We need a humanoid robot with a screen for a face, for our own research on how people get on with one at a front desk. We'll build 25 a year for ourselves and the partner labs. It walks on flat indoor floors, looks slim and white, and meets a standing adult at eye level. I want a red status light in the face, but no camera or wiring that a visitor can see from the front. The control people need thirty driven axes in the body and six drives in each hand.

It has to fit through our doors while walking, 900 mm clear and 2 m high. Keep it under 60 kg so two people can lift it. Each hand carries 2 kg at full stretch. It should be able to stand on either leg, and to sit on a 450 mm chair and get up again. It runs from a battery at 48 V, like the rest of our kit, for an hour of mixed use, and charges without being opened. There must be a stop button on it. When somebody hits that, every drive loses power, and the arms and legs mustn't fold. During experiments it hangs from our gantry, whose two slings end in M8 eye bolts.

Aim for €60,000 each in parts and work, which leaves little for tooling at these numbers. We assemble here and have the usual firms nearby: foundries, moulders, machine and sheet-metal shops, printing bureaus, grinders, platers and a circuit-board assembler.

---

**What standing on one leg asks**

I budget 50 kg: head 2.5, chest with battery 13, waist and pelvis 6.5, each arm 4.5, each leg 9.5. The hips stand 224 mm apart, 810 mm above the ankles, so putting the body over one foot takes a lean of atan(112/810) = 8°. The standing hip then carries 40.5 kg whose centre is 138 mm to one side: 40.5 × 9.81 × 0.138 = 55 N m. This is a steady load, and it sizes the hip roll drive.

For the knee I take a right-angle bend with the weight over the middle of the foot, about 0.25 m behind the knee. Rising on two legs asks 42 × 9.81 × 0.25 / 2 = 52 N m a knee. Landing on one asks 46 × 9.81 × 0.25 = 113 N m.

The thirty axes fall out as seven in each arm, six in each leg, two in the waist and two in the neck.

**Slim legs with strong knees**

The obvious layout is one type of strain-wave joint everywhere. The larger one I can fit, size 25 with a 60 mm frameless motor, is 100 mm across and 70 mm long, and gives 41 N m rated and 110 peak. I use it for hip pitch and waist yaw, whose loads in walking have still to be worked out. It fails at hip roll, which needs 55 steadily, and at the knee, which can see 113. It would also make a bulky knee.

Hip roll therefore gets a 60 mm planetary reducer of 120:1, driven by a 50 mm motor of 0.64 N m. After losses that is 57 N m, 120 at peak. Hip yaw has a 54 mm reducer and a shorter motor, for 34 N m.

The knee's motor sits high in the thigh and turns a 12 × 3 ball screw. At 90% efficiency the screw pulls 2π × 0.64 / 0.003 × 0.9 = 1.2 kN, and two links bring that to a lever on the shin with an arm of about 50 mm: 60 N m rated, 180 peak. The body's weight puts screw and links in tension, so neither can buckle under it. At full bend the links lean most and see about 5 kN at peak. Their eyes leave 2 × 6 × 4 = 48 mm², hence about 105 MPa, and some three times that at the bore's edge, where tempered 42CrMo4 yields at 650 or more. The price is a changing arm: 23 mm with the leg straight, where little torque is needed, and 31 mm at 150°.

Each ankle has two such screws with smaller motors, 715 N each, before and behind the shin's spine. Opposed forces pitch the foot on 40 mm arms (2 × 715 × 0.04 = 57 N m); forces in the same direction roll it on 29 mm arms (41 N m). One motor per axis would leave half the force idle in each movement. The two ratings can't be had at once. Standing on the toe edge of one foot, 160 mm ahead, asks 78 N m, which is between rated and peak.

All ten of these motors share one cartridge layout, 54 mm across, with bearings, spring brake, encoder and driver board. That saves design work and spares, and helps the cost.

**Hips and waist**

The two hip pitch joints lie back to back in the pelvis, each with the back of its driver board 6.6 mm from the middle. With the roll drives outside them, this sets the hip spacing. The pelvis's sides taper so that a leg can swing 15° inward, against the 8° needed.

At peak the hips can put 220 N m across the waist's roll joint. I don't want one 8 mm wide bearing to take that as tilt. The trunk's foot therefore has a second leg, with a hardened pin in a needle bearing 82 mm further forward. The load becomes a couple of 220 / 0.082 = 2.7 kN. The roll joint itself stands out behind the pelvis, hidden from the front by the 80 mm waist column and the plate that carries the joint, under an aluminium can.

**Arms that hold their load**

With 2 kg in the palm, 648 mm from the shoulder, the load asks 12.7 N m. The arm's own 4.5 kg, centred about 0.3 m out, adds 13. The size 20 strain-wave joint, 80 mm across, gives 0.38 × 100 × 0.7 = 26.6 N m, rated at 26.5. That leaves half a newton metre, too little to count on before an arm is weighed. The same joint serves shoulder pitch and roll, arm twist and elbow.

The wrist needs about 1.8 N m with the load in the palm, and gets 3 N m bus servos. With the load 140 mm out in the fingers it needs about 3.1, so a long hold there needs the brake that these servos still lack. Four fingers sharing 2 kg at 45 mm need 0.22 N m each, of 0.5. The neck and forearm twist use bought hollow actuators of 5 N m. The head asks about 1.6 at full nod, and a complete bought unit costs less than developing another joint.

For the stop, each strain-wave joint has a solenoid pin that drops into a star wheel when current fails. In the arms the wheel slips at 0.6 N m, which is 60 at the output before friction. That is already above the gear's 57 N m peak, but it limits what a blow to a braked arm puts through it. With the gear's losses that can be 60 / 0.7 = 86 N m, so the gear's limit for single shocks must be looked up, and the tolerance ring made weaker if that is lower. The knee's brake holds 1.5 × 2π / 0.003 × 0.048 = 151 N m at a right angle, before friction helps.

**Frame, skin and wires**

Thirty-seven different white plastic pieces make the body's skin. Moulds at even €4,000 each would add some €6,000 to every robot in the first year, a tenth of the target. I sinter them in PA12, the shells mostly 2 to 2.4 mm thick, and paint them. The chest's front and rear shells are made in three sections each, and those of the head, thighs and shins in two, to fit the powder bed; the joints are filled before painting. The face is a vacuum-formed, smoked polycarbonate window, with a 10.1 inch display and a stereo camera behind it and a 20 mm red lens in it.

Highly loaded brackets are milled from 7075, and round housings are turned. The chest's two main webs are flat, so they are laser-cut from 7.94 mm 6061 and then tapped. The thigh frame and its knee fork are one piece, so that the bores for the 20 mm axle can be honed in line. The axle and the ankle cross are case-hardened and ground, since needles run on them.

Power and CAN go from driver to driver through the hollow joints, whose tubes have bores of 11.6 and 14 mm, large enough for the plugs. The leg cable crosses the knee at its axis. The 48 V, 13 Ah pack lies in the chest, with its charge socket in the back. Two contacts in the stop button each drop one of two switches in series, and a resistor takes the energy that braking motors return.

Joints and cartridges are built and run in on the bench. Then come pelvis, chest, head, arms and legs, with each cable threaded before its joint closes; the pelvis covers go on last, over the legs' plugs. To change the pack, four screws free the chest's back and two more the pack, but the leg and trunk cables that hang across its window must be unplugged first.

**Against the brief**

- Axes: met, thirty and six a hand.
- Doors: met. It is 1,797 mm high and 574 wide with its arms hanging; a full 112 mm shift to each side makes 798.
- Face, status light and eye level: met. The window spans heights of about 1.5 to 1.78 m.
- Slim and white: the skin is painted white and the chest is 348 mm wide; whether that looks slim enough is a question to you.
- Hidden camera: to be tested, since it depends on the window's tint.
- Hidden wires: missed in part. Two thin leads run openly under each palm to the thumb, and others cross the gaps at wrist, knee and ankle. Thin white gloves drawn over the wrists, and gaiters at the knees and ankles, must cover them; how far these hinder the joints has to be tried.
- Mass: to be weighed. I expect a couple of kilograms over my 50, still under 60.
- 2 kg a hand: to be tested. With the load's centre in the palm it uses about 26 of 26.5 N m at the shoulder, if the arm keeps to its budget. Held out in the fingers, it asks slightly more than the rating, so only for a short time. A longer hold must go on the brakes of the shoulder and the wrist, which still lacks one.
- One leg: to be tested. At 50 kg it asks 55 of 57 N m, but the extra mass that I expect uses up the margin. Full hands add another 4 N m, so that stance must be short. A longer one must go on the hip roll's brake (0.6 × 120 = 72 N m), with the ankle left to balance.
- Chair: to be tested. Guards behind the hips take the seat and put the hip axis 118 mm above it; rising asks 52 N m a knee, of 180 × 48 / 50 = 173 at peak at a right angle. The waist can reaches 163 mm behind that axis, so the robot must sit clear of a backrest.
- Walking on flat floors: to be tested.
- 48 V: met. One hour: to be tested; 624 Wh allows a mean of 624 W. Charging closed: met.
- Stop: missed in part. That the two switches cut off every drive, the hands' too, must be shown on the power board's circuit. Brakes hold legs, waist, shoulders and elbows, but forearm twist, wrists and neck have none and may sag, so a load can tip out of the hand. The forearm actuators and wrist servos must become types with spring brakes. The palm, where the thumb's drive lies close behind the servo, must grow to take a longer one; that and the brakes' weight may use up the half newton metre left at the shoulder. A robot stopped in mid-step can still topple, hence the gantry. Where that can't follow, as through a door, a wheeled hoist goes along; whether its boom and the spreader bar fit into the 203 mm between the head and a 2 m lintel, and whether it stays upright as it catches the robot, have to be tested.
- Gantry: not met yet. The two M8 threads are there, 240 mm apart, but the spreader bar that must come with the robot isn't drawn. Hanging still at 60 kg, each eye carries 30 × 9.81 / cos 24° = 322 N; the jerk of a caught fall has to be worked out against the eyes' rating. Slings hanging straight up would stand 120 mm from the middle, but the head, turned and nodding by 30°, reaches out 208 mm at a height of 1.69 m. The bar is clamped to the slings 450 mm above the eyes and holds them 640 mm apart. Where the head reaches furthest, 259 mm above the eyes, they then stand at 120 + 200 × 259 / 450 = 235 mm. In a door, under the hoist, the bar may follow the robot's full shift of 112 mm to each side, and then takes 640 + 224 = 864 of the 900 mm. Its clamps must fit into the 18 mm left on each side. Since the slings lean outward by atan(200/450) = 24°, the controller keeps the arms from being raised beside the head while the robot is on the gantry or the hoist.
- €60,000: not costed; parts and work must be priced before release. Sintered shells, the common cartridge and bought actuators serve it.

Two more points stay open. Squats deeper than about 105° exceed the knee motor's continuous rating, so a pause there is made on the brake. The cartridge encoder's pin numbers must be checked against its data sheet before boards are ordered.

The gloves, the gaiters, the spreader bar, the hoist, and the braked forearm actuators and wrist servos with their larger palm aren't yet in the model that follows, and they hold up its release.

design.py (build123d, millimetres) builds the pieces and their assembly, and ends with product, the parts list, where each made piece names the folder of its shop programs. Part 1 of 6:

FILE: design.py
"""Screen-faced humanoid: thirty body axes and two six-drive hands, arms out and palms down. +x is its left, -y its front."""
import functools
import math
from bisect import bisect
from collections import defaultdict
from contextlib import contextmanager
from itertools import accumulate
from typing import NamedTuple

from build123d import *


# ---------------------------------------------------------------- skeleton
HEIGHT = 1800
ANKLE_Z, KNEE_Z, HIP_Z, WAIST_Z, CHEST_Z, SHOULDER_Z, NOD_Z = 100, 520, 910, 975, 1106, 1327, 1505
HIP_X, SHOULDER_X = 112, 233
KNEE_Y = 20  # behind the leg's line, so that the calf clears the thigh
ELBOW_Y = -10  # before the arm's line, for the same reason
TWIST_X, ELBOW_X, FOREARM_X, WRIST_X = 65, 289, 450, 573  # along the arm, from the shoulder

# ---------------------------------------------------------------- fits and walls
SLIP, GLUE, K5, PRESS, TIGHT = 0.05, 0.06, 0.01, 0.02, 0.04  # on the diameter; K5 for shafts in ball bearings, PRESS for pins, housings and needle cups, TIGHT for bushes and grooved pins
H7 = 0.02  # the seats of a rotor's bearings: the front ring is bonded, the rear one floats on a wave washer
WAVE_WASHER, WAVE_WASHER_FREE = 0.8, 1.5  # fitted and free height
LEAD_IN, DRIVE_FLAT = 0.4, 0.6
WALL = 2.4  # printed shells
SEAM = 0.3  # between the halves of a shell
LAP, LAP_GLUE = 4, 0.1  # where the sections of a shell are bonded, before it is painted
GROOVE = (2.5, 1)  # a seam or crease in a shell: width, depth
PLATE = 8  # frame plates
BOARD = 1.6
PITCH = {2: 0.4, 2.5: 0.45, 3: 0.5, 4: 0.7, 5: 0.8, 6: 1, 8: 1.25}
CLEARANCE = {2: 2.4, 2.5: 2.9, 2.9: 3.4, 3: 3.4, 4: 4.5, 5: 5.5, 6: 6.6}
HEADS = {  # across, high
    "ISO4762": {2: (3.8, 2), 2.5: (4.5, 2.5), 3: (5.5, 3), 4: (7, 4), 5: (8.5, 5), 6: (10, 6)},
    "ISO7380": {2.5: (4.7, 1.4), 3: (5.7, 1.65), 4: (7.6, 2.2), 5: (9.5, 2.75)},
    "TAPPING": {2.9: (5.5, 2.4)},
}
CAP, BUTTON, FLAT, TAPPING = "ISO4762", "ISO7380", "ISO10642", "TAPPING"  # cap screws are class 12.9; all screws in metal get thread locker
BEARINGS = {"6801": (12, 21, 5, 14.9), "6803": (17, 26, 5, 19.9), "6704": (20, 27, 4, 22.6)}  # bore, outside, width, inner ring
X, Y, Z = Vector(1, 0, 0), Vector(0, 1, 0), Vector(0, 0, 1)
CUT, KEEP = Mode.SUBTRACT, Mode.INTERSECT


# ================================================================ sketches and features
def frame(origin, z, x=None):
    """A place whose z points along z."""
    return Plane(origin, x_dir=x or (Y if abs(Vector(z).X) > 0.9 else X), z_dir=z).location


def circle_of(count, diameter, start=0):
    return [(diameter / 2 * math.cos(a), diameter / 2 * math.sin(a)) for k in range(count) for a in [math.radians(start + 360 * k / count)]]


def both(points):
    """The points, and their images across the second axis."""
    return [*points, *((-p[0], *p[1:]) for p in reversed(points) if p[0])]


def joined(runs):
    """A face from corners (a point) and arcs (three points), with lines between them."""
    edges = []
    for run, following in zip(runs, runs[1:] + runs[:1]):
        if len(run) == 3:
            edges.append(Edge.make_three_point_arc(*run))
        if (following[0] - run[-1]).length > 1e-4:
            edges.append(Edge.make_line(run[-1], following[0]))
    return Face(Wire(edges))


def outline(*corners):
    """A polygon through corners (u, v), or (u, v, radius) where it is rounded."""
    points, runs = [Vector(*c[:2]) for c in corners], []
    for k, (corner, here) in enumerate(zip(corners, points)):
        if len(corner) < 3 or not corner[2]:
            runs.append([here])
            continue
        a, b = (points[k - 1] - here).normalized(), (points[(k + 1) % len(points)] - here).normalized()
        half, radius = math.acos(a.dot(b)) / 2, corner[2]
        runs.append([here + a * (radius / math.tan(half)), here + (a + b).normalized() * (radius / math.sin(half) - radius), here + b * (radius / math.tan(half))])
    return joined(runs)


def belt(*wheels):
    """The outline that a belt takes anticlockwise round circles (u, v, radius); a negative radius is a hollow, none a corner."""
    wheels, normals, runs = [(Vector(*w[:2]), w[2] if len(w) > 2 else 0) for w in wheels], [], []
    for (a, ra), (b, rb) in zip(wheels, wheels[1:] + wheels[:1]):
        normals.append(math.atan2((b - a).Y, (b - a).X) - math.acos(max(-1, min(1, round((ra - rb) / (b - a).length, 12)))))
    for k, (centre, radius) in enumerate(wheels):
        turn = (normals[k] - normals[k - 1]) % math.tau - (math.tau if radius < 0 else 0)
        runs.append([centre + Vector(math.cos(a), math.sin(a)) * radius for f in ((0, 0.5, 1) if radius else (0,)) for a in [normals[k - 1] + f * turn]])
    return joined(runs)


def rect(u0, u1, v0, v1, radius=0):
    return outline((u0, v0, radius), (u1, v0, radius), (u1, v1, radius), (u0, v1, radius))


def cove(u, v, du, dv):
    """The fillet that an end mill leaves in the corner (u, v), reaching du and dv along its walls."""
    k = 1 - math.sqrt(0.5)
    return joined([[Vector(u, v)], [Vector(u + du, v), Vector(u + k * du, v + k * dv), Vector(u, v + dv)]])


def disc(diameter, u=0, v=0):
    return Face(Wire.make_circle(diameter / 2, Plane((u, v, 0))))


def prism(sketch, axis, a, b, at=Location()):
    """The sketch drawn out along an axis, from a to b. Across x it is in (y, z), across y in (x, z), across z in (x, y)."""
    plane, way = {"x": (Plane.YZ.offset(a), X), "y": (Plane.XZ.offset(-a), Y), "z": (Plane.XY.offset(a), Z)}[axis]
    return Solid.extrude(sketch.moved(plane.location), way * (b - a)).moved(at)


def slab(sketch, axis, a, b, mode=Mode.ADD, at=Location()):
    """Extrudes a sketch, or several, in the piece that is being built."""
    add([prism(s, axis, a, b, at) for s in (sketch if isinstance(sketch, list) else [sketch])], mode=mode)


class Drilling(NamedTuple):
    """A hole as the shop needs it. Its place is at the mouth, with z out of the metal."""
    at: Location
    d: float
    depth: float
    through: bool = True
    tap: float = 0
    tap_depth: float = 0
    ream: bool = False
    sink: float = 0  # countersink, across
    bore: tuple = ()  # counterbore over the mouth: across, high


NOTED = {"holes": [], "leads": [], "blank": None, "profile": None}
FEATURES = {}  # id of a piece: its holes, its milled lead-ins, its shape before the holes, and its turned profile


def piece(make):
    """Builds a piece once, and keeps what its programs are written from."""
    @functools.cache
    @functools.wraps(make)
    def once(*args):
        NOTED.update(holes=[], leads=[], blank=None, profile=None)
        part = make(*args)
        FEATURES[id(part)] = {**NOTED, "blank": NOTED["blank"] or part}
        return part
    return once


def section_of(points):
    return Face(Wire.make_polygon([(d / 2, 0, z) for d, z in points]))


def turned(*points, edge=LEAD_IN):
    """Revolves a section of (diameter, z) about z. Its square outside corners get a lead-in; a third value sets one of its own."""
    spots, profile = [Vector(p[0] / 2, p[1]) for p in points], []
    sense = sum(a.X * b.Y - a.Y * b.X for a, b in zip(spots, spots[1:] + spots[:1]))
    for k, here in enumerate(spots):
        a, b = spots[k - 1] - here, spots[(k + 1) % len(spots)] - here
        square = here.X > 0 and abs(a.dot(b)) < 1e-6 and b.cross(a).Z * sense > 0 and min(a.length, b.length) > 2.4 * edge
        size = points[k][2] if len(points[k]) > 2 else edge * square
        profile += [here + a.normalized() * size, here + b.normalized() * size] if size else [here]
    NOTED["profile"] = [(round(2 * p.X, 4), round(p.Y, 4)) for p in profile]
    revolve(section_of(NOTED["profile"]), Axis.Z)


def ring(bore, outside, z0, z1, edge=0.3):
    turned((bore, z0), (outside, z0), (outside, z1), (bore, z1), edge=edge)


def lead_in(at, diameter, size=0.5):
    """The chamfer at the mouth of a milled bore. Its place has z out of the metal."""
    NOTED["leads"].append((at, diameter, size))
    add(Solid.make_cone(diameter / 2 - 0.2, diameter / 2 + size, size + 0.2).moved(at * Pos(0, 0, -size - 0.2)), mode=CUT)


def drill(p, holes):
    """Cuts holes of one kind."""
    h = holes[0]
    NOTED["blank"] = NOTED["blank"] or p.part
    NOTED["holes"] += holes
    wide = h.sink or h.tap or h.d
    mouth = [(0, h.bore[1]), (h.bore[0], h.bore[1]), *([(h.bore[0], 0)] if h.bore[0] != wide else [])] if h.bore else [(0, 0)]
    mouth += [(wide, 0), (h.d, (h.d - h.sink) / 2)] if h.sink else [(wide, 0)]
    if h.through:
        shaft = [(h.tap or h.d, -h.depth), (0, -h.depth)]
    else:
        shaft = [*([(h.tap, -h.tap_depth), (h.d, -h.tap_depth)] if h.tap else []), (h.d, -h.depth), (0, -h.depth - h.d / 2 * math.tan(math.radians(20)))]
    tool = Solid.revolve(section_of(mouth + shaft), 360, Axis.Z)
    add([tool.moved(hole.at) for hole in holes], mode=CUT)


def holes(p, at, points, d, depth, **kind):
    """Holes at points in the plane of a place."""
    drill(p, [Drilling(at * Pos(u, v), d, depth, **kind) for u, v in points])


def dowel_holes(p, at, points, pressed, d=4):
    """Blind holes for dowels 10 long, which are pressed 6 into one piece and slip 4 into the other."""
    holes(p, at, points, d - PRESS if pressed else d + PRESS, 7 if pressed else 4.6, through=False, ream=True)


class Screws(NamedTuple):
    """A row of screws: each seat is under the head, with z toward the driver; grip is what they pass before their thread bites."""
    standard: str
    d: float
    length: float
    grip: float
    seats: tuple

    def at(self, place):
        return self._replace(seats=tuple(place * seat for seat in self.seats))

    def seen_from(self, place):
        return self.at(place.inverse())


def screws(standard, d, length, grip, at, points=((0, 0),)):
    return Screws(standard, d, length, grip, tuple(at * Pos(u, v) for u, v in points))


def radial(standard, d, length, grip, radius, z, angles):
    return Screws(standard, d, length, grip, tuple(Rot(0, 0, a) * frame((radius, 0, z), X) for a in angles))


def clear(p, row, sunk=0, skip=0, depth=None, wide=0):
    """Clearance holes for a row. sunk: a counterbore so deep; skip: so much of the grip lies in other pieces."""
    depth = depth or row.grip - skip
    if row.standard == FLAT and not skip:
        return drill(p, [Drilling(seat * Pos(0, 0, sunk), CLEARANCE[row.d], depth + sunk, sink=round(2.24 * row.d + 2 * sunk + 0.02, 2)) for seat in row.seats])
    bore = (wide or math.ceil(2 * HEADS[row.standard][row.d][0] + 0.9) / 2, sunk) if sunk else ()
    drill(p, [Drilling(seat * Pos(0, 0, -skip), CLEARANCE[row.d], depth, bore=bore) for seat in row.seats])


def tap(p, row, through=0):
    """Threads for a row: blind, or through a wall so thick. A screw that forms its own thread gets a pilot hole."""
    mouths = [seat * Pos(0, 0, -row.grip) for seat in row.seats]
    if row.standard == TAPPING:
        return drill(p, [Drilling(m, 2.3, through or row.length - row.grip + 0.8, bool(through)) for m in mouths])
    pitch = PITCH[row.d]
    thread = through or round(row.length - row.grip + 1.5 * pitch + 0.1, 2)
    drill(p, [Drilling(m, round(row.d - pitch + 0.001, 2), through or round(thread + 1.5 * pitch + 0.2, 2), bool(through), row.d, thread) for m in mouths])


def threads_of(part):
    """The tapped holes of a bought unit."""
    return [{"male": False, "d": h.tap, "pitch": PITCH[h.tap], "from": list(h.at.position), "to": list((h.at * Pos(0, 0, -h.tap_depth)).position)} for h in FEATURES[id(part)]["holes"] if h.tap]


# ================================================================ sculpted bodies
UPRIGHT = Plane((0, 0, 0), x_dir=Z, z_dir=Y)  # rows rise along z; their halves are front and rear
LEVEL = Plane((0, 0, 0), x_dir=X, z_dir=Y)  # rows run along x; their halves are front and rear
FORWARD = Plane((0, 0, 0), x_dir=Y, z_dir=Z)  # rows run along y; their halves are upper and lower
FRONT, REAR = -1, 1


def half_section(s, half, mid, reach, n):
    """Half a superellipse at station s: 2 x half wide at mid, and out to reach."""
    turns = [k * math.pi / 400 for k in range(401)]
    fine = [Vector(s, half * math.copysign(abs(math.cos(t)) ** (2 / n), math.cos(t)), mid + (reach - mid) * (abs(math.sin(t)) ** (2 / n) if 0 < k < 400 else 0)) for k, t in enumerate(turns)]
    run = [0, *accumulate((b - a).length for a, b in zip(fine, fine[1:]))]
    spots = [(bisect(run, at := run[-1] * k / 16) - 1, at) for k in range(1, 16)]
    points = [fine[0], *(fine[i] + (fine[i + 1] - fine[i]) * ((at - run[i]) / (run[i + 1] - run[i])) for i, at in spots), fine[-1]]
    ways = [Z * math.copysign(run[-1] / 16, way * (reach - mid)) for way in (1, -1)]
    return Wire([Edge.make_spline(points, ways, parameters=list(range(17)), scale=False), Edge.make_line(fine[-1], fine[0])])


def evenly(rows, count):
    """Rows at even steps, on curves that pass through the given ones and never overshoot them."""
    steps = [math.hypot(b[0] - a[0], max(abs(v - u) for u, v in zip(a[1:], b[1:]))) for a, b in zip(rows, rows[1:])]
    rates = [[(v - u) / h for u, v in zip(a, b)] for a, b, h in zip(rows, rows[1:], steps)]
    slopes = [rates[0], *([2 * p * q / (p + q) if p * q > 0 else 0 for p, q in zip(a, b)] for a, b in zip(rates, rates[1:])), rates[-1]]
    out = []
    for i in range(count):
        s, k = i * sum(steps) / (count - 1), 0
        while k < len(steps) - 1 and s > steps[k]:
            s, k = s - steps[k], k + 1
        t, h = s / steps[k], steps[k]
        out.append([(1 + 2 * t) * (1 - t) ** 2 * a + t * (1 - t) ** 2 * h * p + t * t * (3 - 2 * t) * b + t * t * (t - 1) * h * q for a, b, p, q in zip(rows[k], rows[k + 1], slopes[k], slopes[k + 1])])
    return out


class Form(NamedTuple):
    """A smooth body: rows (station, half width, front, rear) about a widest line at mid. n: 2 is an ellipse, 6 nearly square."""
    rows: tuple
    n: float
    at: Plane
    mid: float = 0
    count: int = 12


@functools.cache
def half_body(form, side, wall=0, ends=(1, 1)):
    """The front or rear half of a form; with a wall, the room in it, which runs on past each end by so much."""
    rows, wires = evenly([(r[0], r[1], r[2 if side == FRONT else 3]) for r in form.rows], form.count), []
    for k, (s, half, reach) in enumerate(rows):
        a, b = rows[max(k - 1, 0)], rows[min(k + 1, len(rows) - 1)]
        inset = [wall * min(math.hypot(1, (b[i] - a[i]) / (b[0] - a[0])), 2.5) for i in (1, 2)]
        s += bool(wall) * (ends[1] * (k == len(rows) - 1) - ends[0] * (k == 0))
        wires.append(half_section(s, half - inset[0], form.mid + side * (-wall / 2 if wall else SEAM / 2), reach - side * inset[1], form.n).moved(form.at.location))
    return Solid.make_loft(wires)


def between(whole, axis, a, b):
    """A section of a shell that is too large for the powder bed."""
    with BuildPart() as p:
        add(whole)
        slab(rect(-2000, 2000, -2000, 2000), axis, a, b, KEEP)
    return p.part


def half_lap(p, form, side, wall, band, tongue):
    """Where two sections are bonded, one keeps the outer half of the wall over a band, and the other's tongue lies behind it."""
    if tongue:
        add(half_body(form, side).intersect(band).solid().intersect(half_body(form, side, (wall + LAP_GLUE) / 2)).solid().cut(half_body(form, side, wall)).solid())
    else:
        add(half_body(form, side, (wall - LAP_GLUE) / 2).intersect(band).solid(), mode=CUT)


def posts(row, across, z0, z1, within):
    """Bosses on the axes of a row, from z0 to z1 over its seats, trimmed to a body."""
    for seat in row.seats:
        add(prism(disc(across), "z", z0, z1, seat).intersect(within).solids())


def clamshell(p, row, side, within, web):
    """Bosses of two halves that one row of screws draws onto a web between them."""
    if side == REAR:
        posts(row, 10, web - row.grip, 150, within)
        clear(p, row, 150, depth=row.grip - web)
    else:
        posts(row, 8, -150, -row.grip, within)
        tap(p, row)


# ================================================================ standard parts
@piece
def make_screw(standard, d, length):
    with BuildPart() as p:
        tip = [(0, -length), (0.2 * d, -length), (d, 0.8 * d - length)] if standard == TAPPING else [(0, -length), (d, -length)]
        across, high = (2.24 * d, 0) if standard == FLAT else HEADS[standard][d]
        head = {FLAT: [(d, -0.62 * d), (across, 0)], CAP: [(d, 0), (across, 0), (across, high)]}.get(standard, [(d, 0), (across, 0), (across, 0.3 * high), (0.6 * across, high)])
        turned(*tip, *head, (0, high), edge=0)
        key = (0.8 if standard == CAP else 0.62) * d
        slab(outline(*circle_of(6, key / math.cos(math.pi / 6))), "z", high - 0.4 * d, high, CUT)
    return p.part


@piece
def make_ring(bore, outside, length, edge=0.2):
    """Bearing rings, seals, bushes, washers, magnets and pins."""
    with BuildPart() as p:
        ring(bore, outside, 0, length, edge)
    return p.part


def drive_flat(shaft, z0, z1, mode=CUT):
    """The flat, toward +x, by which a shaft turns what is bonded on it."""
    x = shaft / 2 - DRIVE_FLAT + (GLUE / 2 if mode == Mode.ADD else 0)
    slab(rect(x, shaft / 2 + 0.5, -shaft / 3, shaft / 3), "z", z0, z1, mode)


@piece
def make_keyed_ring(shaft, outside, length):
    with BuildPart() as p:
        ring(shaft + GLUE, outside, 0, length, 0)
        drive_flat(shaft, 0, length, Mode.ADD)
    return p.part


def make_wave_washer(number):
    outside = BEARINGS[number][1]
    return make_ring(outside - 3.6, outside - 0.4, WAVE_WASHER, 0)


def make_race(number, which):
    bore, outside, width, inner = BEARINGS[number]
    return make_ring(bore, inner, width) if which == "inner" else make_ring(inner + 0.2, outside, width, 0.3)


# ================================================================ strain-wave joints
# A joint's z is its output axis, with z = 0 at the face that is screwed to the link's plate.
RACE, INNER_PLATE, SEAT, RECESS, OUTPUT, SPIGOT = 8, 2, 6, 2, 7, 1.5
SUPPORT, MOTOR_FLANGE, RIB = 3, 4, 12
RIM_BORE, RIM_D, RIM, POST, POST_CIRCLE, DRIVER_D, DRIVER_BORE = 40, 55, 5, 10, 48, 75, 17
PLUGS, PLUG_REACH, LEAD_HOLE = (0, 120, 240), 28, 21.5  # on the driver's back, between its posts
DRIVER_HOLES = circle_of(3, POST_CIRCLE, 60)
PHASE_HOLE, PHASE_PADS = 1.75, [(21.2, 4.1 * k) for k in range(3)]  # where the motor's three wires are soldered in
END_TURNS, WINDING_ROOM = 4.5, 0.5  # of a stator, beyond each end of its stack; from there to the metal
RATIO = 100
RACE_RELIEF = 1.5  # in a gear housing, behind the ring of the bearing that turns
FLEX_SPIGOT = INNER_PLATE + 2.5  # on the output flange: it passes the inner plate and centres the flexspline
TUBE_PLAY, TUBE_BUSH = 0.04, (DRIVER_BORE - 0.1, 2.5)  # the cable tube's rear end runs in a bush in the driver board, which centres its ring on the sensor: across, long
LEAD_D, GROMMET_D = 3, 4  # a motor's or brake's lead, and the hole that it passes
# The brake: without current a spring shoots the solenoid's pin 3.5 into a star wheel, which slips on a tolerance ring above its torque. It is drawn released.
STAR_D, STAR_ROOT, STAR_T, STAR_BACK, STAR_TEETH, STAR_GAP, TOLERANCE_RING = 35, 27, 4.5, 5.5, 6, 10, 0.75  # STAR_BACK: behind the housing's back
SOLENOID, SOLENOID_REACH, SOLENOID_TURN, SOLENOID_PIN, SOLENOID_EAR = (15, 10, 8), 22, Rot(0, 0, 120), 3, 1.5  # length, width, height; from the axis to its nose
SOLENOID_SCREWS = screws(CAP, 2, 5, SOLENOID_EAR, frame((0, 0, -RIM - SOLENOID_EAR), -Z), [(23, 8), (23, -8)])  # from the housing's back
# The encoders: two rings with poles 1.28 wide, whose fields end within 2 mm. The output's has a nonius track, and is absolute.
OUTPUT_RING, MOTOR_RING, RING_GAP, RING_T = 30, (31, 38), 1.3, 1.4  # RING_GAP: over the board


class Gear(NamedTuple):
    """Catalogue sizes of a strain-wave set and its crossed-roller bearing, and the sizes that follow them."""
    name: str
    size: int
    outside: float
    race_bore: float
    spline: float
    ties: float  # bolt circle
    count: int  # screws in each circle
    flex: float
    boss: float
    flex_bore: float
    bearing: str
    tube: float
    tube_wall: float  # its bore passes an XT30 plug
    tube_ground: float
    pilot: float
    out_d: float
    out_count: int
    out_circle: float

    race = property(lambda g: g.race_bore + 16)
    hub = property(lambda g: g.race_bore + 4)
    way = property(lambda g: round(g.tube - 2 * g.tube_wall))
    shaft_bore = property(lambda g: math.ceil(2 * g.tube + 1.5) / 2)
    shaft = property(lambda g: BEARINGS[g.bearing][0])
    mount = property(lambda g: screws(FLAT, 3, 14, SEAT, Pos(0, 0, SEAT), circle_of(g.count, g.outside - 7, 180 / g.count)))
    flex_screws = property(lambda g: screws(CAP, 4, 12, 3 + INNER_PLATE, frame((0, 0, -RACE - INNER_PLATE - 3), -Z), circle_of(g.count, g.boss - 9, 0 if g.count == 6 else 22.5)))
    dowel = property(lambda g: [(g.out_circle / 2, 0)])
    flex_dowels = property(lambda g: circle_of(2, g.boss - 9, 30 if g.count == 6 else 0))

    def output(self, length, grip):
        return screws(CAP, self.out_d, length, grip, Pos(0, 0, OUTPUT + grip), circle_of(self.out_count, self.out_circle, 180 / self.out_count))


class Joint(NamedTuple):
    name: str
    gear: Gear
    cup: float  # length of the flexspline
    spline_wide: float
    stator: float
    rotor_bore: float
    stack: float
    rated: float
    peak: float
    speed: float

    gear_end = property(lambda j: -RACE - INNER_PLATE - j.cup)
    spline_face = property(lambda j: j.gear_end + j.spline_wide)
    mouth = property(lambda j: j.gear_end - SUPPORT - 1)  # of the gear housing
    front_bearing = property(lambda j: j.gear_end - 1.5)
    rotor_face = property(lambda j: j.gear_end - SUPPORT - WINDING_ROOM - END_TURNS)
    stack_end = property(lambda j: j.rotor_face - j.stack)
    winding_floor = property(lambda j: j.stack_end - END_TURNS - WINDING_ROOM)
    rear_bearing = property(lambda j: j.stack_end - 1)
    back = property(lambda j: j.rear_bearing - BEARINGS[j.gear.bearing][2] - WAVE_WASHER - 1)
    board = property(lambda j: j.back - POST)
    tie_screws = property(lambda j: screws(CAP, 3, 20, MOTOR_FLANGE + SUPPORT + j.spline_wide, frame((0, 0, j.gear_end - SUPPORT - MOTOR_FLANGE), -Z), circle_of(j.gear.count, j.gear.ties)))
    solenoid = property(lambda j: Pos(0, 0, j.back) * SOLENOID_TURN)
    board_screws = property(lambda j: screws(BUTTON, 3, 8, BOARD, frame((0, 0, j.board - BOARD), -Z), DRIVER_HOLES))
    cover_screws = property(lambda j: screws(BUTTON, 3, 12, BOARD + 4, frame((0, 0, j.board - BOARD - 4), -Z), DRIVER_HOLES))


SIZE_20 = Gear("20", 20, 80, 50, 70, 62, 6, 51, 32, 16, "6803", 12.7, 0.55, 12.6, 20, 4, 6, 40)
SIZE_25 = Gear("25", 25, 100, 70, 85, 75, 8, 63, 40, 20, "6704", 15.875, 0.9, 15.3, 24, 5, 4, 38)
ARM = Joint("Arm", SIZE_20, 14, 6, 50, 24, 13, 26.5, 57, 390)
HIP = Joint("Hip", SIZE_25, 17, 7, 60, 30, 10, 41, 110, 335)
WAIST = Joint("Waist", SIZE_20, 33, 7.5, 50, 24, 26, 45, 107, 180)
CAN_BORE, CAN_SHOULDER = 76, -22  # the waist's metal cover sits on its gear housing
CAN_SCREWS = radial(FLAT, 2.5, 6, 1.9, SIZE_20.outside / 2 - 0.1, CAN_SHOULDER - 5, (30, 150, 270))


def seat_for(joint, at, open_behind=True, recess=RECESS):
    """In a link's plate: the recess that centres a joint, and the bore of its seal. Where no cutter reaches the recess's edge, the joint's own chamfer leads it in."""
    g = joint.gear
    slab(disc(g.outside + SLIP), "z", -recess, 0, CUT, at)
    slab(disc(g.hub + 8), "z", 0, SEAT, CUT, at)
    lead_in(at * Pos(0, 0, SEAT), g.hub + 8)
    if open_behind:
        lead_in(at * frame((0, 0, -recess), -Z), g.outside + SLIP, 0.3)


def pilot_for(joint, at, thick):
    slab(disc(joint.gear.pilot + SLIP), "z", OUTPUT, OUTPUT + thick, CUT, at)
    lead_in(at * frame((0, 0, OUTPUT), -Z), joint.gear.pilot + SLIP, 0.3)


def dowel_for(p, joint, at, depth=4.5, through=False):
    holes(p, at * frame((0, 0, OUTPUT), -Z), joint.gear.dowel, joint.gear.out_d + PRESS, depth, through=through, ream=True)


def leave_posts(turns, half, z0, z1):
    """Cuts a rim away but for three posts, which carry a driver board."""
    tip = half / math.sin(math.radians(60))
    for turn in turns:
        slab(outline((tip, 0), (tip + 20, -35), (50, 0), (tip + 20, 35)), "z", z0, z1, CUT, Rot(0, 0, turn))


@piece
def make_gear_housing(j):
    g = j.gear
    rib = min(j.spline_face + RIB, -RACE - (INNER_PLATE + 1 if g.hub > g.flex + 5 else RACE_RELIEF))  # the inner plate turns over it, or in it
    shoulder = g.race - 5  # it bears on the outer ring alone
    relief = [(shoulder, -RACE), (shoulder, rib), (g.flex + 5, rib)]
    barrel = [(CAN_BORE - SLIP, j.mouth), (CAN_BORE - SLIP, CAN_SHOULDER), (g.outside, CAN_SHOULDER)] if j is WAIST else [(g.outside, j.mouth)]
    with BuildPart() as p:
        turned((g.outside, 0), (g.race - PRESS, 0), (g.race - PRESS, -RACE), *relief, (g.flex + 5, j.spline_face), (g.spline + SLIP, j.spline_face), (g.spline + SLIP, j.mouth), *barrel)
        tap(p, g.mount)
        tap(p, j.tie_screws, through=0 if j is WAIST else (rib if g.ties + CLEARANCE[3] < shoulder else -RACE) - j.spline_face)
        if j is WAIST:
            tap(p, CAN_SCREWS)
    return p.part


@piece
def make_output_flange(g):
    """The bearing's inner ring is bonded on it, and backed by the inner plate."""
    top, end, socket, spigot = OUTPUT + SPIGOT, -RACE - FLEX_SPIGOT, g.tube_ground + H7, g.flex_bore - H7
    with BuildPart() as p:
        turned((socket, end), (spigot, end), (spigot, -RACE), (g.race_bore - GLUE / 2, -RACE), (g.race_bore - GLUE / 2, 0), (g.hub, 0), (g.hub, OUTPUT), (g.pilot, OUTPUT), (g.pilot, top),
               (g.way, top, 2), (g.way, 2), (socket, 2))
        tap(p, g.flex_screws)
        tap(p, g.output(12, 3.5))
        holes(p, frame((0, 0, -RACE), -Z), g.flex_dowels, 4 - PRESS, 6, through=False, ream=True)
        holes(p, Pos(0, 0, OUTPUT), g.dowel, g.out_d - PRESS, 7, through=False, ream=True)
    return p.part


@piece
def make_inner_plate(g):
    with BuildPart() as p:
        ring(g.flex_bore, g.hub, -RACE - INNER_PLATE, -RACE, 0.2)
        clear(p, g.flex_screws, skip=3)
        holes(p, frame((0, 0, -RACE - INNER_PLATE), -Z), g.flex_dowels, 4 + PRESS, INNER_PLATE, ream=True)
    return p.part


@piece
def make_flexspline(j):
    g, face = j.gear, -RACE - INNER_PLATE
    with BuildPart() as p:
        turned((g.flex_bore, face, 0.3), (g.boss, face), (g.boss, face - 1.2), (g.flex, face - 1.2), (g.flex, j.gear_end), (g.flex - 1.2, j.gear_end), (g.flex - 1.2, face - 1.8), (g.boss, face - 1.8), (g.boss, face - 3), (g.flex_bore, face - 3), edge=0)
        clear(p, g.flex_screws, depth=3)
        holes(p, frame((0, 0, face - 3), -Z), g.flex_dowels, 4 + PRESS, 3)
    return p.part


@piece
def make_circular_spline(j):
    g = j.gear
    with BuildPart() as p:
        ring(g.flex + 0.3, g.spline, 0, j.spline_wide)
        holes(p, Pos(0, 0, j.spline_wide), circle_of(g.count, g.ties), CLEARANCE[3], j.spline_wide)
    return p.part


def make_wave_generator(j):
    return make_keyed_ring(j.gear.shaft, j.gear.flex - 1.5, j.spline_wide - 1)


@piece
def make_support_plate(g):
    """Carries the front bearing. z = 0 lies on the circular spline."""
    _, outside, width, _ = BEARINGS[g.bearing]
    with BuildPart() as p:
        turned((outside - 3, -0.5), (g.flex + 2, -0.5), (g.flex + 2, 0), (g.spline, 0), (g.spline, -SUPPORT), (outside + 3.5, -SUPPORT), (outside + 3.5, -1.5 - width), (outside + H7, -1.5 - width), (outside + H7, -1.5), (outside - 3, -1.5))
        holes(p, frame((0, 0, -SUPPORT), -Z), circle_of(g.count, g.ties), CLEARANCE[3], SUPPORT)
    return p.part


@piece
def make_rotor_shaft(j):
    journal = j.gear.shaft + K5
    g, front, rear = j.gear, j.spline_face - 0.5, j.board + RING_GAP + RING_T + 0.4
    with BuildPart() as p:
        shoulder, seat = BEARINGS[g.bearing][3], j.front_bearing - BEARINGS[g.bearing][2]
        turned((g.shaft_bore, front), (journal, front), (journal, seat), (shoulder, seat), (shoulder, j.rotor_face), (j.rotor_bore - GLUE, j.rotor_face), (j.rotor_bore - GLUE, j.stack_end),
               (shoulder, j.stack_end), (shoulder, j.rear_bearing, 0.2), (journal, j.rear_bearing), (journal, rear), (g.shaft_bore, rear))
        drive_flat(g.shaft, j.gear_end, front)
    return p.part


@piece
def make_motor_housing(j):
    """The stator's stack sits on a shoulder, and its end turns lie in a groove round the rear bearing."""
    g, face = j.gear, j.gear_end - SUPPORT
    outside, barrel, floor, groove = BEARINGS[g.bearing][1], j.stator + 5, j.back + 1, j.stator - 2
    step = [(barrel, j.back), (RIM_D, j.back)] if barrel > RIM_D else []
    with BuildPart() as p:
        turned((j.stator + GLUE, face), (g.spline, face), (g.spline, face - MOTOR_FLANGE), (barrel, face - MOTOR_FLANGE), *step, (RIM_D, j.board), (RIM_BORE, j.board), (RIM_BORE, j.back), (outside - 3, j.back, 0.1),
               (outside - 3, floor, 0.1), (outside + H7, floor), (outside + H7, j.rear_bearing), (groove, j.rear_bearing), (groove, j.stack_end, 0), (j.stator + GLUE, j.stack_end))
        slab(disc(groove).cut(disc(outside + 4)), "z", j.winding_floor, j.rear_bearing, CUT)
        leave_posts(PLUGS[::2], 4, j.board, j.back)
        leave_posts(PLUGS[1:2], 4, j.board, j.back - RIM)
        slab(rect(RIM_BORE / 2 - 2, RIM_D, -SOLENOID[1] / 2 - SLIP, SOLENOID[1] / 2 + SLIP), "z", -RIM, 0, CUT, j.solenoid)
        clear(p, j.tie_screws, depth=MOTOR_FLANGE)
        tap(p, j.board_screws._replace(length=8.4))
        tap(p, SOLENOID_SCREWS.at(j.solenoid))
        holes(p, frame((0, 0, j.back), -Z), [(LEAD_HOLE, 0)], GROMMET_D, j.winding_floor - j.back)  # motor leads
    return p.part


@piece
def make_stator(outside, stack):
    """z = 0 on the stack's face."""
    bore, turns = outside - 17, outside - 3
    with BuildPart() as p:
        turned((bore, -END_TURNS), (turns, -END_TURNS), (turns, 0), (outside, 0, 0.2), (outside, stack, 0.2), (turns, stack), (turns, stack + END_TURNS), (bore, stack + END_TURNS), edge=0.8)
    return p.part


def make_rotor(outside, bore, stack):
    return make_ring(bore, outside - 18, stack)


@piece
def make_star_wheel(g):
    bore = g.shaft + 2 * TOLERANCE_RING - PRESS
    with BuildPart() as p:
        slab(disc(STAR_D), "z", 0, STAR_T)
        slab(disc(bore), "z", 0, STAR_T, CUT)
        for k in range(STAR_TEETH):
            slab(rect(STAR_ROOT / 2, STAR_D, -STAR_GAP / 2, STAR_GAP / 2, 2.5), "z", 0, STAR_T, CUT, Rot(0, 0, k * 360 / STAR_TEETH))
        lead_in(Pos(0, 0, STAR_T), bore)
    return p.part


@piece
def make_brake_solenoid():
    """From the housing's back; its pin points at the axis."""
    length, width, height = SOLENOID
    with BuildPart() as p:
        slab(rect(SOLENOID_REACH, SOLENOID_REACH + length, -width / 2, width / 2), "z", -height, 0)
        slab(rect(20.5, 25.5, -10.5, 10.5, 2), "z", -RIM - SOLENOID_EAR, -RIM)
        slab(disc(SOLENOID_PIN, 0, -height / 2), "x", STAR_D / 2 + 0.5, SOLENOID_REACH)
        clear(p, SOLENOID_SCREWS)
    return p.part


@piece
def make_motor_ring(g):
    """The magnetic ring on the rotor shaft's end, from its face; the output's ring lies inside it."""
    bore, outside = MOTOR_RING
    web, top = RING_T + 0.4, POST - STAR_BACK - RING_GAP - 0.2
    with BuildPart() as p:
        turned((g.shaft + GLUE, top), (outside, top), (outside, 0), (bore, 0), (bore, web), (g.shaft + GLUE, web), edge=0)
    return p.part


@piece
def make_cable_tube(j):
    with BuildPart() as p:
        ring(j.gear.tube - 2 * j.gear.tube_wall, j.gear.tube_ground, j.board - BOARD, 2, 0)
    return p.part


def make_tube_bush(g):
    return make_ring(g.tube_ground + TUBE_PLAY, *TUBE_BUSH)


@piece
def make_joint_driver():
    with BuildPart() as p:
        slab(disc(DRIVER_D), "z", 0, BOARD)
        slab([disc(DRIVER_BORE), *(disc(3.2, u, v) for u, v in DRIVER_HOLES)], "z", 0, BOARD, CUT)
        slab([disc(PHASE_HOLE, u, v) for u, v in PHASE_PADS], "z", 0, BOARD, CUT)
    return p.part


@piece
def make_joint_cover(j):
    """The dark end of a joint that stands in the open."""
    d, back = j.gear.outside, j.board - BOARD
    with BuildPart() as p:
        turned((d, j.mouth - SEAM), (d - 3.6, j.mouth - SEAM), (d - 3.6, back - 4), (d - 7.6, back - 6), (0, back - 6), (0, back - 7.8), (d - 6, back - 7.8), (d, back - 4.8), edge=0)
        for seat in j.cover_screws.seats:
            slab(disc(9), "z", -4, 3, at=seat)
        slab(rect(-6, 6, back - 5.5, back + 1, 2), "x", d / 2 - 8, d, CUT)  # cable way
        clear(p, j.cover_screws, 4, depth=4)
    return p.part


@piece
def make_waist_cover():
    """It stands out behind the pelvis, and passes the blow of a fall to the gear housing."""
    d, floor = SIZE_20.outside, WAIST.board - BOARD - 7
    with BuildPart() as p:
        turned((d, CAN_SHOULDER), (CAN_BORE, CAN_SHOULDER), (CAN_BORE, floor), (0, floor), (0, floor - 3), (d, floor - 3, 2))
        clear(p, CAN_SCREWS, 0.1, depth=2.1)
    return p.part


# ================================================================ motor cartridges
# z = 0 is the face that is screwed down; the shaft's socket looks along +z.
class Motor(NamedTuple):
    name: str
    stack: float
    brake: float  # its length
    brake_name: str
    spout: bool = True

    shield = property(lambda m: ROTOR_FACE - m.stack - END_TURNS - WINDING_ROOM)
    shaft_end = property(lambda m: m.shield - SHIELD - m.brake - 0.5)
    board = property(lambda m: m.shield - SHIELD - m.brake - DRIVER_SPACER)
    end = property(lambda m: m.board - 11)
    shield_screws = property(lambda m: screws(CAP, 2.5, m.brake + 11, m.brake + DRIVER_SPACER + BOARD, frame((0, 0, m.board - BOARD - m.shield), -Z), SMALL_DRIVER_HOLES))  # from the shield's face


class Gearhead(NamedTuple):
    """A planetary reducer with its motor. z = 0 is the face that is screwed down."""
    name: str
    motor: Motor
    d: float
    length: float
    hub: float
    circle: float
    rated: float
    peak: float
    speed: float

    face = property(lambda h: h.length + GEARHEAD_OUT)
    holes = property(lambda h: circle_of(6, h.circle))
    dowels = property(lambda h: circle_of(3, h.circle, 30))


SHORT, LONG = Motor("Short", 13, 14, "Brake 12"), Motor("Long", 26, 14, "Brake 12")  # with a flat servo-motor brake of 0.6 N m
KNEE_MOTOR = Motor("Knee", 26, 19, "Knee brake", False)  # two discs, 1.5 N m: through screw and links it holds 167 N m at 90 degrees, 141 at 120 and 109 at 150
CARTRIDGE_D, CARTRIDGE_BORE, NOSE_D, NOSE, SOCKET_D, SPOUT = 54, 51, 26, 4.5, 8, 7
ROTOR_FACE, SHIELD, DRIVER_SPACER = -12, 7, 4
CROSS_PIN, CROSS_PIN_Z = (2, 14), -10  # across the socket: it drives the slotted end of a sun or ball screw
BRAKE_D, BRAKE_CIRCLE, SMALL_DRIVER_D = 48, 42, 49
BRAKE_DISC, BRAKE_MAGNET, BRAKE_PLATE = 34, 10, 2  # the discs lie between the magnet and the end plate
SMALL_DRIVER_HOLES = circle_of(3, BRAKE_CIRCLE)
SMALL_PHASE_PADS, BUS_HOLE, BUS_PAD = [(-20.6, 4.1), (-21, 0), (-20.6, -4.1)], 2.15, (3, 9.5)  # where the motor's wires and the pigtails are soldered in
MAGNET, SPOUT_BORE, FLAT_CAP_BORE, CAP_T = (8, 2.5), 12, 18, 2.1
CAP_SCREWS = radial(FLAT, 2, 5, (CARTRIDGE_D - CARTRIDGE_BORE) / 2 - 0.1, CARTRIDGE_D / 2 - 0.1, 3.2, (60, 180, 300))  # from the tube's end
GEARHEAD_OUT, GEARHEAD_RATIO = 3, 120
GEARHEAD_TIES, GEARHEAD_DOWELS = circle_of(4, 45), circle_of(2, 45, 22.5)
YAW_HEAD = Gearhead("Planetary", SHORT, 54, 48, 34, 22, 34, 90, 360)
ROLL_HEAD = Gearhead("Roll planetary", LONG, 60, 60, 36, 26, 57, 120, 300)


def motor_screws(thick):
    """From the far side of the plate that a cartridge is screwed to."""
    length = 14 if thick < 16 else 18
    return screws(CAP, 4, length, length - 5, Pos(0, 0, length - 5), circle_of(4, 36, 45))


@piece
def make_cartridge_tube(m):
    with BuildPart() as p:
        turned((20, NOSE), (NOSE_D - SLIP, NOSE), (NOSE_D - SLIP, 0), (CARTRIDGE_D, 0), (CARTRIDGE_D, m.end), (CARTRIDGE_BORE, m.end, 0.3), (CARTRIDGE_BORE, m.shield), (50 + GLUE, m.shield), (50 + GLUE, ROTOR_FACE),
               (48, ROTOR_FACE, 0), (48, -6.5), (21 + H7, -6.5), (21 + H7, -1.5), (18, -1.5, 0), (18, 0), (20, 0))
        tap(p, motor_screws(14), through=6.5)
        clear(p, CAP_SCREWS.at(Pos(0, 0, m.end)), 0.1, depth=1.6)
    return p.part


@piece
def make_cartridge_shaft(m):
    rotor, end, journal, socket = ROTOR_FACE, m.shaft_end, 12 + K5, SOCKET_D + GLUE
    with BuildPart() as p:
        turned((socket, -0.3), (journal, -0.3), (journal, -6.5), (14.8, -6.5), (14.8, rotor), (24 - GLUE, rotor), (24 - GLUE, rotor - m.stack), (18, rotor - m.stack),
               (18, m.shield + 0.6), (14.8, m.shield + 0.6), (14.8, m.shield), (journal, m.shield), (journal, end), (MAGNET[0] + GLUE, end), (MAGNET[0] + GLUE, end + 1.5), (5, end + 1.5, 0), (5, -13, 0), (socket, -13))
        drive_flat(12, end, m.shield - SHIELD - BRAKE_MAGNET + 1)
        holes(p, frame((7.4, 0, CROSS_PIN_Z), X), [(0, 0)], CROSS_PIN[0], 14.8)
    return p.part


@piece
def make_cartridge_shield():
    """Carries the rear bearing, the brake and the driver board."""
    floor = -BEARINGS["6801"][2] - WAVE_WASHER
    with BuildPart() as p:
        turned((21 + H7, 0), (CARTRIDGE_BORE - GLUE, 0, 0.15), (CARTRIDGE_BORE - GLUE, -SHIELD), (18, -SHIELD, 0.1), (18, floor, 0.1), (21 + H7, floor))
        tap(p, SHORT.shield_screws, SHIELD)
        holes(p, frame((0, 0, -SHIELD), -Z), [(-BRAKE_CIRCLE / 2, 0)], GROMMET_D, SHIELD)  # motor leads
    return p.part


@piece
def make_brake_coil(length):
    """Magnet, springs, armature and end plate."""
    d, low, top = BRAKE_DISC, BRAKE_PLATE - length, -BRAKE_MAGNET
    with BuildPart() as p:
        turned((13, 0), (BRAKE_D, 0), (BRAKE_D, -length), (19, -length), (19, low - 0.2), (d + 1, low - 0.2), (d + 1, top + 0.2), (13, top + 0.2), edge=0.2)
        slab(rect(-BRAKE_D, -BRAKE_CIRCLE / 2 + 2.5, -2.5, 2.5, 2.4), "z", -length, 0, CUT)  # for the motor's lead
        holes(p, frame((0, 0, -length), -Z), SMALL_DRIVER_HOLES, CLEARANCE[2.5], length)
    return p.part


@piece
def make_brake_disc(length):
    """The lining floats on its hub."""
    d, low, top = BRAKE_DISC, BRAKE_PLATE - length, -BRAKE_MAGNET
    with BuildPart() as p:
        turned((12 + GLUE, top), (d, top), (d, low), (18, low), (18, -length), (12 + GLUE, -length), edge=0)
        drive_flat(12, -length, top, Mode.ADD)
    return p.part


@piece
def make_cartridge_cap(spout):
    """Its spout lets the cables out, and is the hip's rear trunnion. The knee's cap is flat, to fit under the thigh's roof."""
    way = [(19.8, 0), (19.8, -1), (17 + K5, -1), (17 + K5, -SPOUT), (SPOUT_BORE, -SPOUT), (SPOUT_BORE, CAP_T)] if spout else [(FLAT_CAP_BORE, 0), (FLAT_CAP_BORE, CAP_T)]
    with BuildPart() as p:
        turned((41.6, 5.5), (CARTRIDGE_BORE - SLIP, 5.5), (CARTRIDGE_BORE - SLIP, 0), *way, (41.6, CAP_T))
        tap(p, CAP_SCREWS, through=5)
    return p.part


@piece
def make_cartridge_driver():
    with BuildPart() as p:
        slab(disc(SMALL_DRIVER_D), "z", 0, BOARD)
        slab([disc(2.7, u, v) for u, v in SMALL_DRIVER_HOLES], "z", 0, BOARD, CUT)
        slab([disc(PHASE_HOLE, u, v) for u, v in SMALL_PHASE_PADS], "z", 0, BOARD, CUT)
        slab([disc(BUS_HOLE, u * BUS_PAD[0], v * BUS_PAD[1]) for u in (1, -1) for v in (1, -1)], "z", 0, BOARD, CUT)
    return p.part


@piece
def make_planetary_ring(h):
    """Next to the motor it is no wider than the cartridge."""
    wider = [(CARTRIDGE_D, 19), (h.d, 19)] if h.d > CARTRIDGE_D else []
    with BuildPart() as p:
        turned((12, -2), (NOSE_D - SLIP, -2), (NOSE_D - SLIP, 0), (CARTRIDGE_D, 0), *wider, (h.d, h.length), (h.hub + 0.4, h.length), (h.hub + 0.4, 3), (12, 3))
        clear(p, screws(CAP, 4, 65, h.length - 4.2, Pos(0, 0, h.length - 4.2), GEARHEAD_TIES), 4.2)
        dowel_holes(p, Rot(180, 0, 0), [(u, -v) for u, v in GEARHEAD_DOWELS], False)
    return p.part


@piece
def make_planetary_carrier(h):
    with BuildPart() as p:
        turned((10.4, 3.2), (h.hub, 3.2), (h.hub, h.face), (12, h.face), (12, h.face + SPIGOT), (0, h.face + SPIGOT), (0, 14), (10.4, 14))
        tap(p, screws(CAP, 4, 8, 0, Pos(0, 0, h.face), h.holes))
        dowel_holes(p, Pos(0, 0, h.face), h.dowels, True)
    return p.part


def gearhead_seat(p, at, thick):
    """In the plate between a cartridge and its reducer; at: the reducer's face."""
    lead_in(at, NOSE_D)
    lead_in(at * frame((0, 0, -thick), -Z), NOSE_D)
    dowel_holes(p, at, GEARHEAD_DOWELS, True)


def pin_slot(z0, z1):
    slab(rect(-SOCKET_D, SOCKET_D, -CROSS_PIN[0] / 2 - SLIP, CROSS_PIN[0] / 2 + SLIP), "z", z0, z1, CUT)


@piece
def make_planetary_sun(plate):
    with BuildPart() as p:
        turned((0, -plate - 12), (SOCKET_D, -plate - 12), (SOCKET_D, -plate), (10, -plate), (10, 13), (0, 13))
        pin_slot(-plate - 12, -plate + CROSS_PIN_Z + 1.5)
    return p.part


# ================================================================ ball-screw axes
# z = 0 is the cartridge's face; the screw hangs down from it, and the rail lies toward +y.
MOUNT, RAIL_OFFSET, BLOCK_FACE, CARRIAGE_W, LEAD = 18, 27.5, 14.5, 32, 3
THRUST = (10, 26, 12)
NUT_SCREWS = screws(CAP, 3, 8, 4, Pos(0, 0, 24), both([(12.5, -9), (12.5, 9)]))
STOP_WASHER = (18, 2)  # on the screw's end; at the other end the nut meets the mount
BLOCK_W = 27
CARRIAGE_PINS = Screws(CAP, 6, 7, 0, tuple(frame((s * CARRIAGE_W / 2, 0, 0), X * s) for s in (1, -1)))


class Guide(NamedTuple):
    """An MGN12 rail, its blocks, and where they and the nut sit on the carriage."""
    name: str
    rail: float
    length: float
    pitch: float
    middles: tuple
    nut: float
    lip: float  # of the carriage, each side of the block

    block_screws = property(lambda g: screws(CAP, 3, 6, 3, frame((0, BLOCK_FACE - 3, 0), -Y), [(u, s * g.pitch / 2) for u in (-10, 10) for s in (1, -1)]))
    rail_screws = property(lambda g: screws(CAP, 3, 8, 3.5, frame((0, RAIL_OFFSET - 3.5, -g.rail / 2), -Y), [(0, 25 * (k - (n - 1) / 2)) for n in [math.ceil(g.rail / 25)] for k in range(n)]))


KNEE_GUIDE = Guide("Knee", 165, 45.4, 20, (-0.5,), 0, 0)
ANKLE_GUIDE = Guide("Ankle", 150, 34.7, 15, (0, 35), 33, 2)  # its rod stands to one side: the couple of 44 N m is 1250 N on each block, a third of its static rating


def stop_screw(length):
    return screws(BUTTON, 5, 12, STOP_WASHER[1], frame((0, 0, -length - STOP_WASHER[1]), -Z))


def thrust_seat(at):
    """The bore of a screw's bearing in its mount; the cartridge's nose clamps it."""
    slab(disc(THRUST[1] - PRESS), "z", -NOSE - THRUST[2], 0, CUT, at)
    slab(disc(22), "z", -MOUNT, 0, CUT, at)
    lead_in(at, THRUST[1] - PRESS)


@piece
def make_ball_screw(length):
    journal = -NOSE - THRUST[2]
    with BuildPart() as p:
        turned((0, 12), (SOCKET_D, 12), (SOCKET_D, 0), (10, 0), (10, journal), (12, journal), (12, -length), (0, -length))
        pin_slot(-CROSS_PIN_Z - 1.5, 12)
        tap(p, stop_screw(length))
    return p.part


@piece
def make_ball_nut():
    with BuildPart() as p:
        ring(12.2, 22, 5, 20)
        slab(rect(-16, 16, -13, 13, 3), "z", 20, 24)
        slab(disc(12.2), "z", 20, 24, CUT)
        clear(p, NUT_SCREWS)
    return p.part


@piece
def make_carriage(guide):
    half, low, top = CARRIAGE_W / 2, guide.middles[0] - guide.pitch / 2 - 4, guide.nut + 20
    with BuildPart() as p:
        slab(outline((-half, -14, 3), (half, -14, 3), (half, BLOCK_FACE + guide.lip), (-half, BLOCK_FACE + guide.lip)), "z", low, top)
        slab(rect(-(BLOCK_W + SLIP) / 2, (BLOCK_W + SLIP) / 2, BLOCK_FACE, RAIL_OFFSET), "z", low, top, CUT)
        slab(disc(22 + SLIP), "z", guide.nut + 4.6, top, CUT)
        lead_in(Pos(0, 0, top), 22 + SLIP)
        holes(p, Pos(0, 0, guide.nut + 4.6), [(0, 0)], 13, guide.nut + 4.6 - low)
        tap(p, CARRIAGE_PINS, through=10.3)
        tap(p, NUT_SCREWS.at(Pos(0, 0, guide.nut)))
        for middle in guide.middles:
            clear(p, guide.block_screws.at(Pos(0, 0, middle)), BLOCK_FACE + 11)
    return p.part


@piece
def make_rail(guide):
    with BuildPart() as p:
        slab(outline(*both([(6, RAIL_OFFSET), (6, RAIL_OFFSET - 4), (5, RAIL_OFFSET - 5), (6, RAIL_OFFSET - 6), (6, RAIL_OFFSET - 8)])), "z", -guide.rail, 0)
        clear(p, guide.rail_screws, 4.5, wide=6)
    return p.part

@piece
def make_rail_block(guide):
    with BuildPart() as p:
        slab(outline(*both([(BLOCK_W / 2, BLOCK_FACE), (BLOCK_W / 2, RAIL_OFFSET - 3), (6.05, RAIL_OFFSET - 3), (6.05, RAIL_OFFSET - 4), (5.07, RAIL_OFFSET - 5), (6.05, RAIL_OFFSET - 6), (6.05, RAIL_OFFSET - 8.05)])), "z",
             -guide.length / 2, guide.length / 2)
        tap(p, guide.block_screws)
    return p.part


# ================================================================ bought actuators
ACTUATOR_D, ACTUATOR, ACTUATOR_OUT, ACTUATOR_HUB, ACTUATOR_BORE = 57, 50, 2, 35, 9
ACTUATOR_FRONT, ACTUATOR_REAR, ACTUATOR_HOLES = circle_of(4, 49, 45), circle_of(4, 46, 45), circle_of(6, 24)


@piece
def make_actuator_case():
    with BuildPart() as p:
        turned((ACTUATOR_BORE + 2.4, 0), (ACTUATOR_D, 0, 1), (ACTUATOR_D, ACTUATOR, 1), (ACTUATOR_HUB + 0.4, ACTUATOR), (ACTUATOR_HUB + 0.4, ACTUATOR - 10), (ACTUATOR_BORE + 2.4, ACTUATOR - 10))
        tap(p, screws(CAP, 3, 6, 0, Pos(0, 0, ACTUATOR), ACTUATOR_FRONT))
        tap(p, screws(CAP, 3, 6, 0, frame((0, 0, 0), -Z), ACTUATOR_REAR))
    return p.part


@piece
def make_actuator_output():
    face = ACTUATOR + ACTUATOR_OUT
    with BuildPart() as p:
        turned((ACTUATOR_BORE, 0.5), (ACTUATOR_BORE + 2, 0.5), (ACTUATOR_BORE + 2, ACTUATOR - 9.8), (ACTUATOR_HUB, ACTUATOR - 9.8), (ACTUATOR_HUB, face), (14, face), (14, face + 1), (ACTUATOR_BORE, face + 1), edge=0)
        tap(p, screws(CAP, 3, 6, 0, Pos(0, 0, face), ACTUATOR_HOLES))
    return p.part


SERVO_W, SERVO_H, SERVO_NOSE, SERVO_TAIL, HORN = 28.5, 34, 11.25, 35.25, 2
SERVO_HOLES, HORN_HOLES = [(x, z) for x in (23, 31) for z in (-6, 6)], circle_of(4, 12, 45)


def servo_screws(side, length, grip):
    return screws(CAP, 2.5, length, grip, frame((0, side * (SERVO_W / 2 + grip), 0), Y * side), SERVO_HOLES[1:3])


@piece
def make_servo_case():
    with BuildPart() as p:
        slab(outline((-SERVO_NOSE, -SERVO_W / 2, 6), (SERVO_TAIL, -SERVO_W / 2, 2), (SERVO_TAIL, SERVO_W / 2, 2), (-SERVO_NOSE, SERVO_W / 2, 6)), "z", -SERVO_H / 2, SERVO_H / 2)
        slab(disc(8.2), "z", -SERVO_H / 2, SERVO_H / 2, CUT)
        for side in (1, -1):
            tap(p, screws(CAP, 2.5, 4, 0, frame((0, side * SERVO_W / 2, 0), Y * side), SERVO_HOLES))
    return p.part


@piece
def make_servo_horn():
    """Horn and idler."""
    a, b = SERVO_H / 2 + 0.1, SERVO_H / 2 + HORN
    with BuildPart() as p:
        turned((0, -b), (18, -b), (18, -a), (8, -a), (8, a), (18, a), (18, b), (0, b), edge=0)
        for side in (1, -1):
            tap(p, screws(CAP, 2, 2, 0, frame((0, 0, side * b), Z * side), HORN_HOLES), through=b - a)
    return p.part


DRIVE_W, DRIVE_TAIL, ANCHOR, PIN_D = 10, 34, (4.2, 4.2), 3
BAR_W, BAR_PLAY, FINGER_BAR, THUMB_BAR = 5, 0.2, (14, 2.2), (12, 1.6)  # the bar on a hub's end, which turns its finger: length, height


def drive_screw(standard, length, grip):
    """Keeps a finger drive in its socket."""
    return screws(standard, 2, length, grip, frame((-24, 0, -6 - grip), -Z))


FINGER_DRIVE_SCREW, ROOT_DRIVE_SCREW, THUMB_DRIVE_SCREW = drive_screw(CAP, 8, 5), drive_screw(FLAT, 5, 1.6), drive_screw(FLAT, 8, 4.6)


@piece
def make_finger_drive(anchor):
    """A worm gear motor. Its hub turns about y, and its body lies toward -x; a finger's has a stud for the crossed link."""
    with BuildPart() as p:
        slab(outline((-DRIVE_TAIL, -6), (6.5, -6, 4), (6.5, 6.5, 1.5), (0, 6.5), (0, 6), (-DRIVE_TAIL, 6)), "y", -DRIVE_W / 2, DRIVE_W / 2)
        if anchor:
            slab(disc(2, *ANCHOR), "y", -7.2, -DRIVE_W / 2)
        slab(disc(6.1), "y", -DRIVE_W / 2, DRIVE_W / 2, CUT)
        tap(p, ROOT_DRIVE_SCREW)
    return p.part


@piece
def make_drive_hub(bar, ends):
    """z along the pin, from the middle of the drive."""
    (length, high), half = bar, DRIVE_W / 2 + 0.2
    with BuildPart() as p:
        slab(disc(6), "z", -half, half)
        for s in ends:
            slab(rect(-BAR_W / 2, BAR_W / 2, -length / 2, length / 2, 0.5), "z", s * half, s * (half + high))
        slab(disc(PIN_D), "z", -DRIVE_W, DRIVE_W, CUT)
    return p.part


# ================================================================ pelvis: z = 0 on the hips' axis
CHEEK_X, PELVIS_Y, PELVIS_LOW = 76, 59, -52
ROLL_Z = WAIST_Z - HIP_Z
HIP_UNIT = frame((CHEEK_X - SEAT, 0, 0), X, -Y)
ROLL_UNIT = frame((0, PELVIS_Y - RECESS, ROLL_Z), -Y, -Z)
ADDUCTION = 15  # the pelvis's sides taper at this angle round the hips' axis, so that a leg swings in so far at any pitch
PLATE_X, EAR_X, TAPER_R = 64, 72, 52  # the plates' ends; the outer face of a cheek's ears; where the taper starts
CHEEK_STEPS = ((2 * TAPER_R, CHEEK_X), (112, CHEEK_X - 1), (140, EAR_X))  # across, outer face
CHEEK_EARS = frame((EAR_X, 0, 0), X)
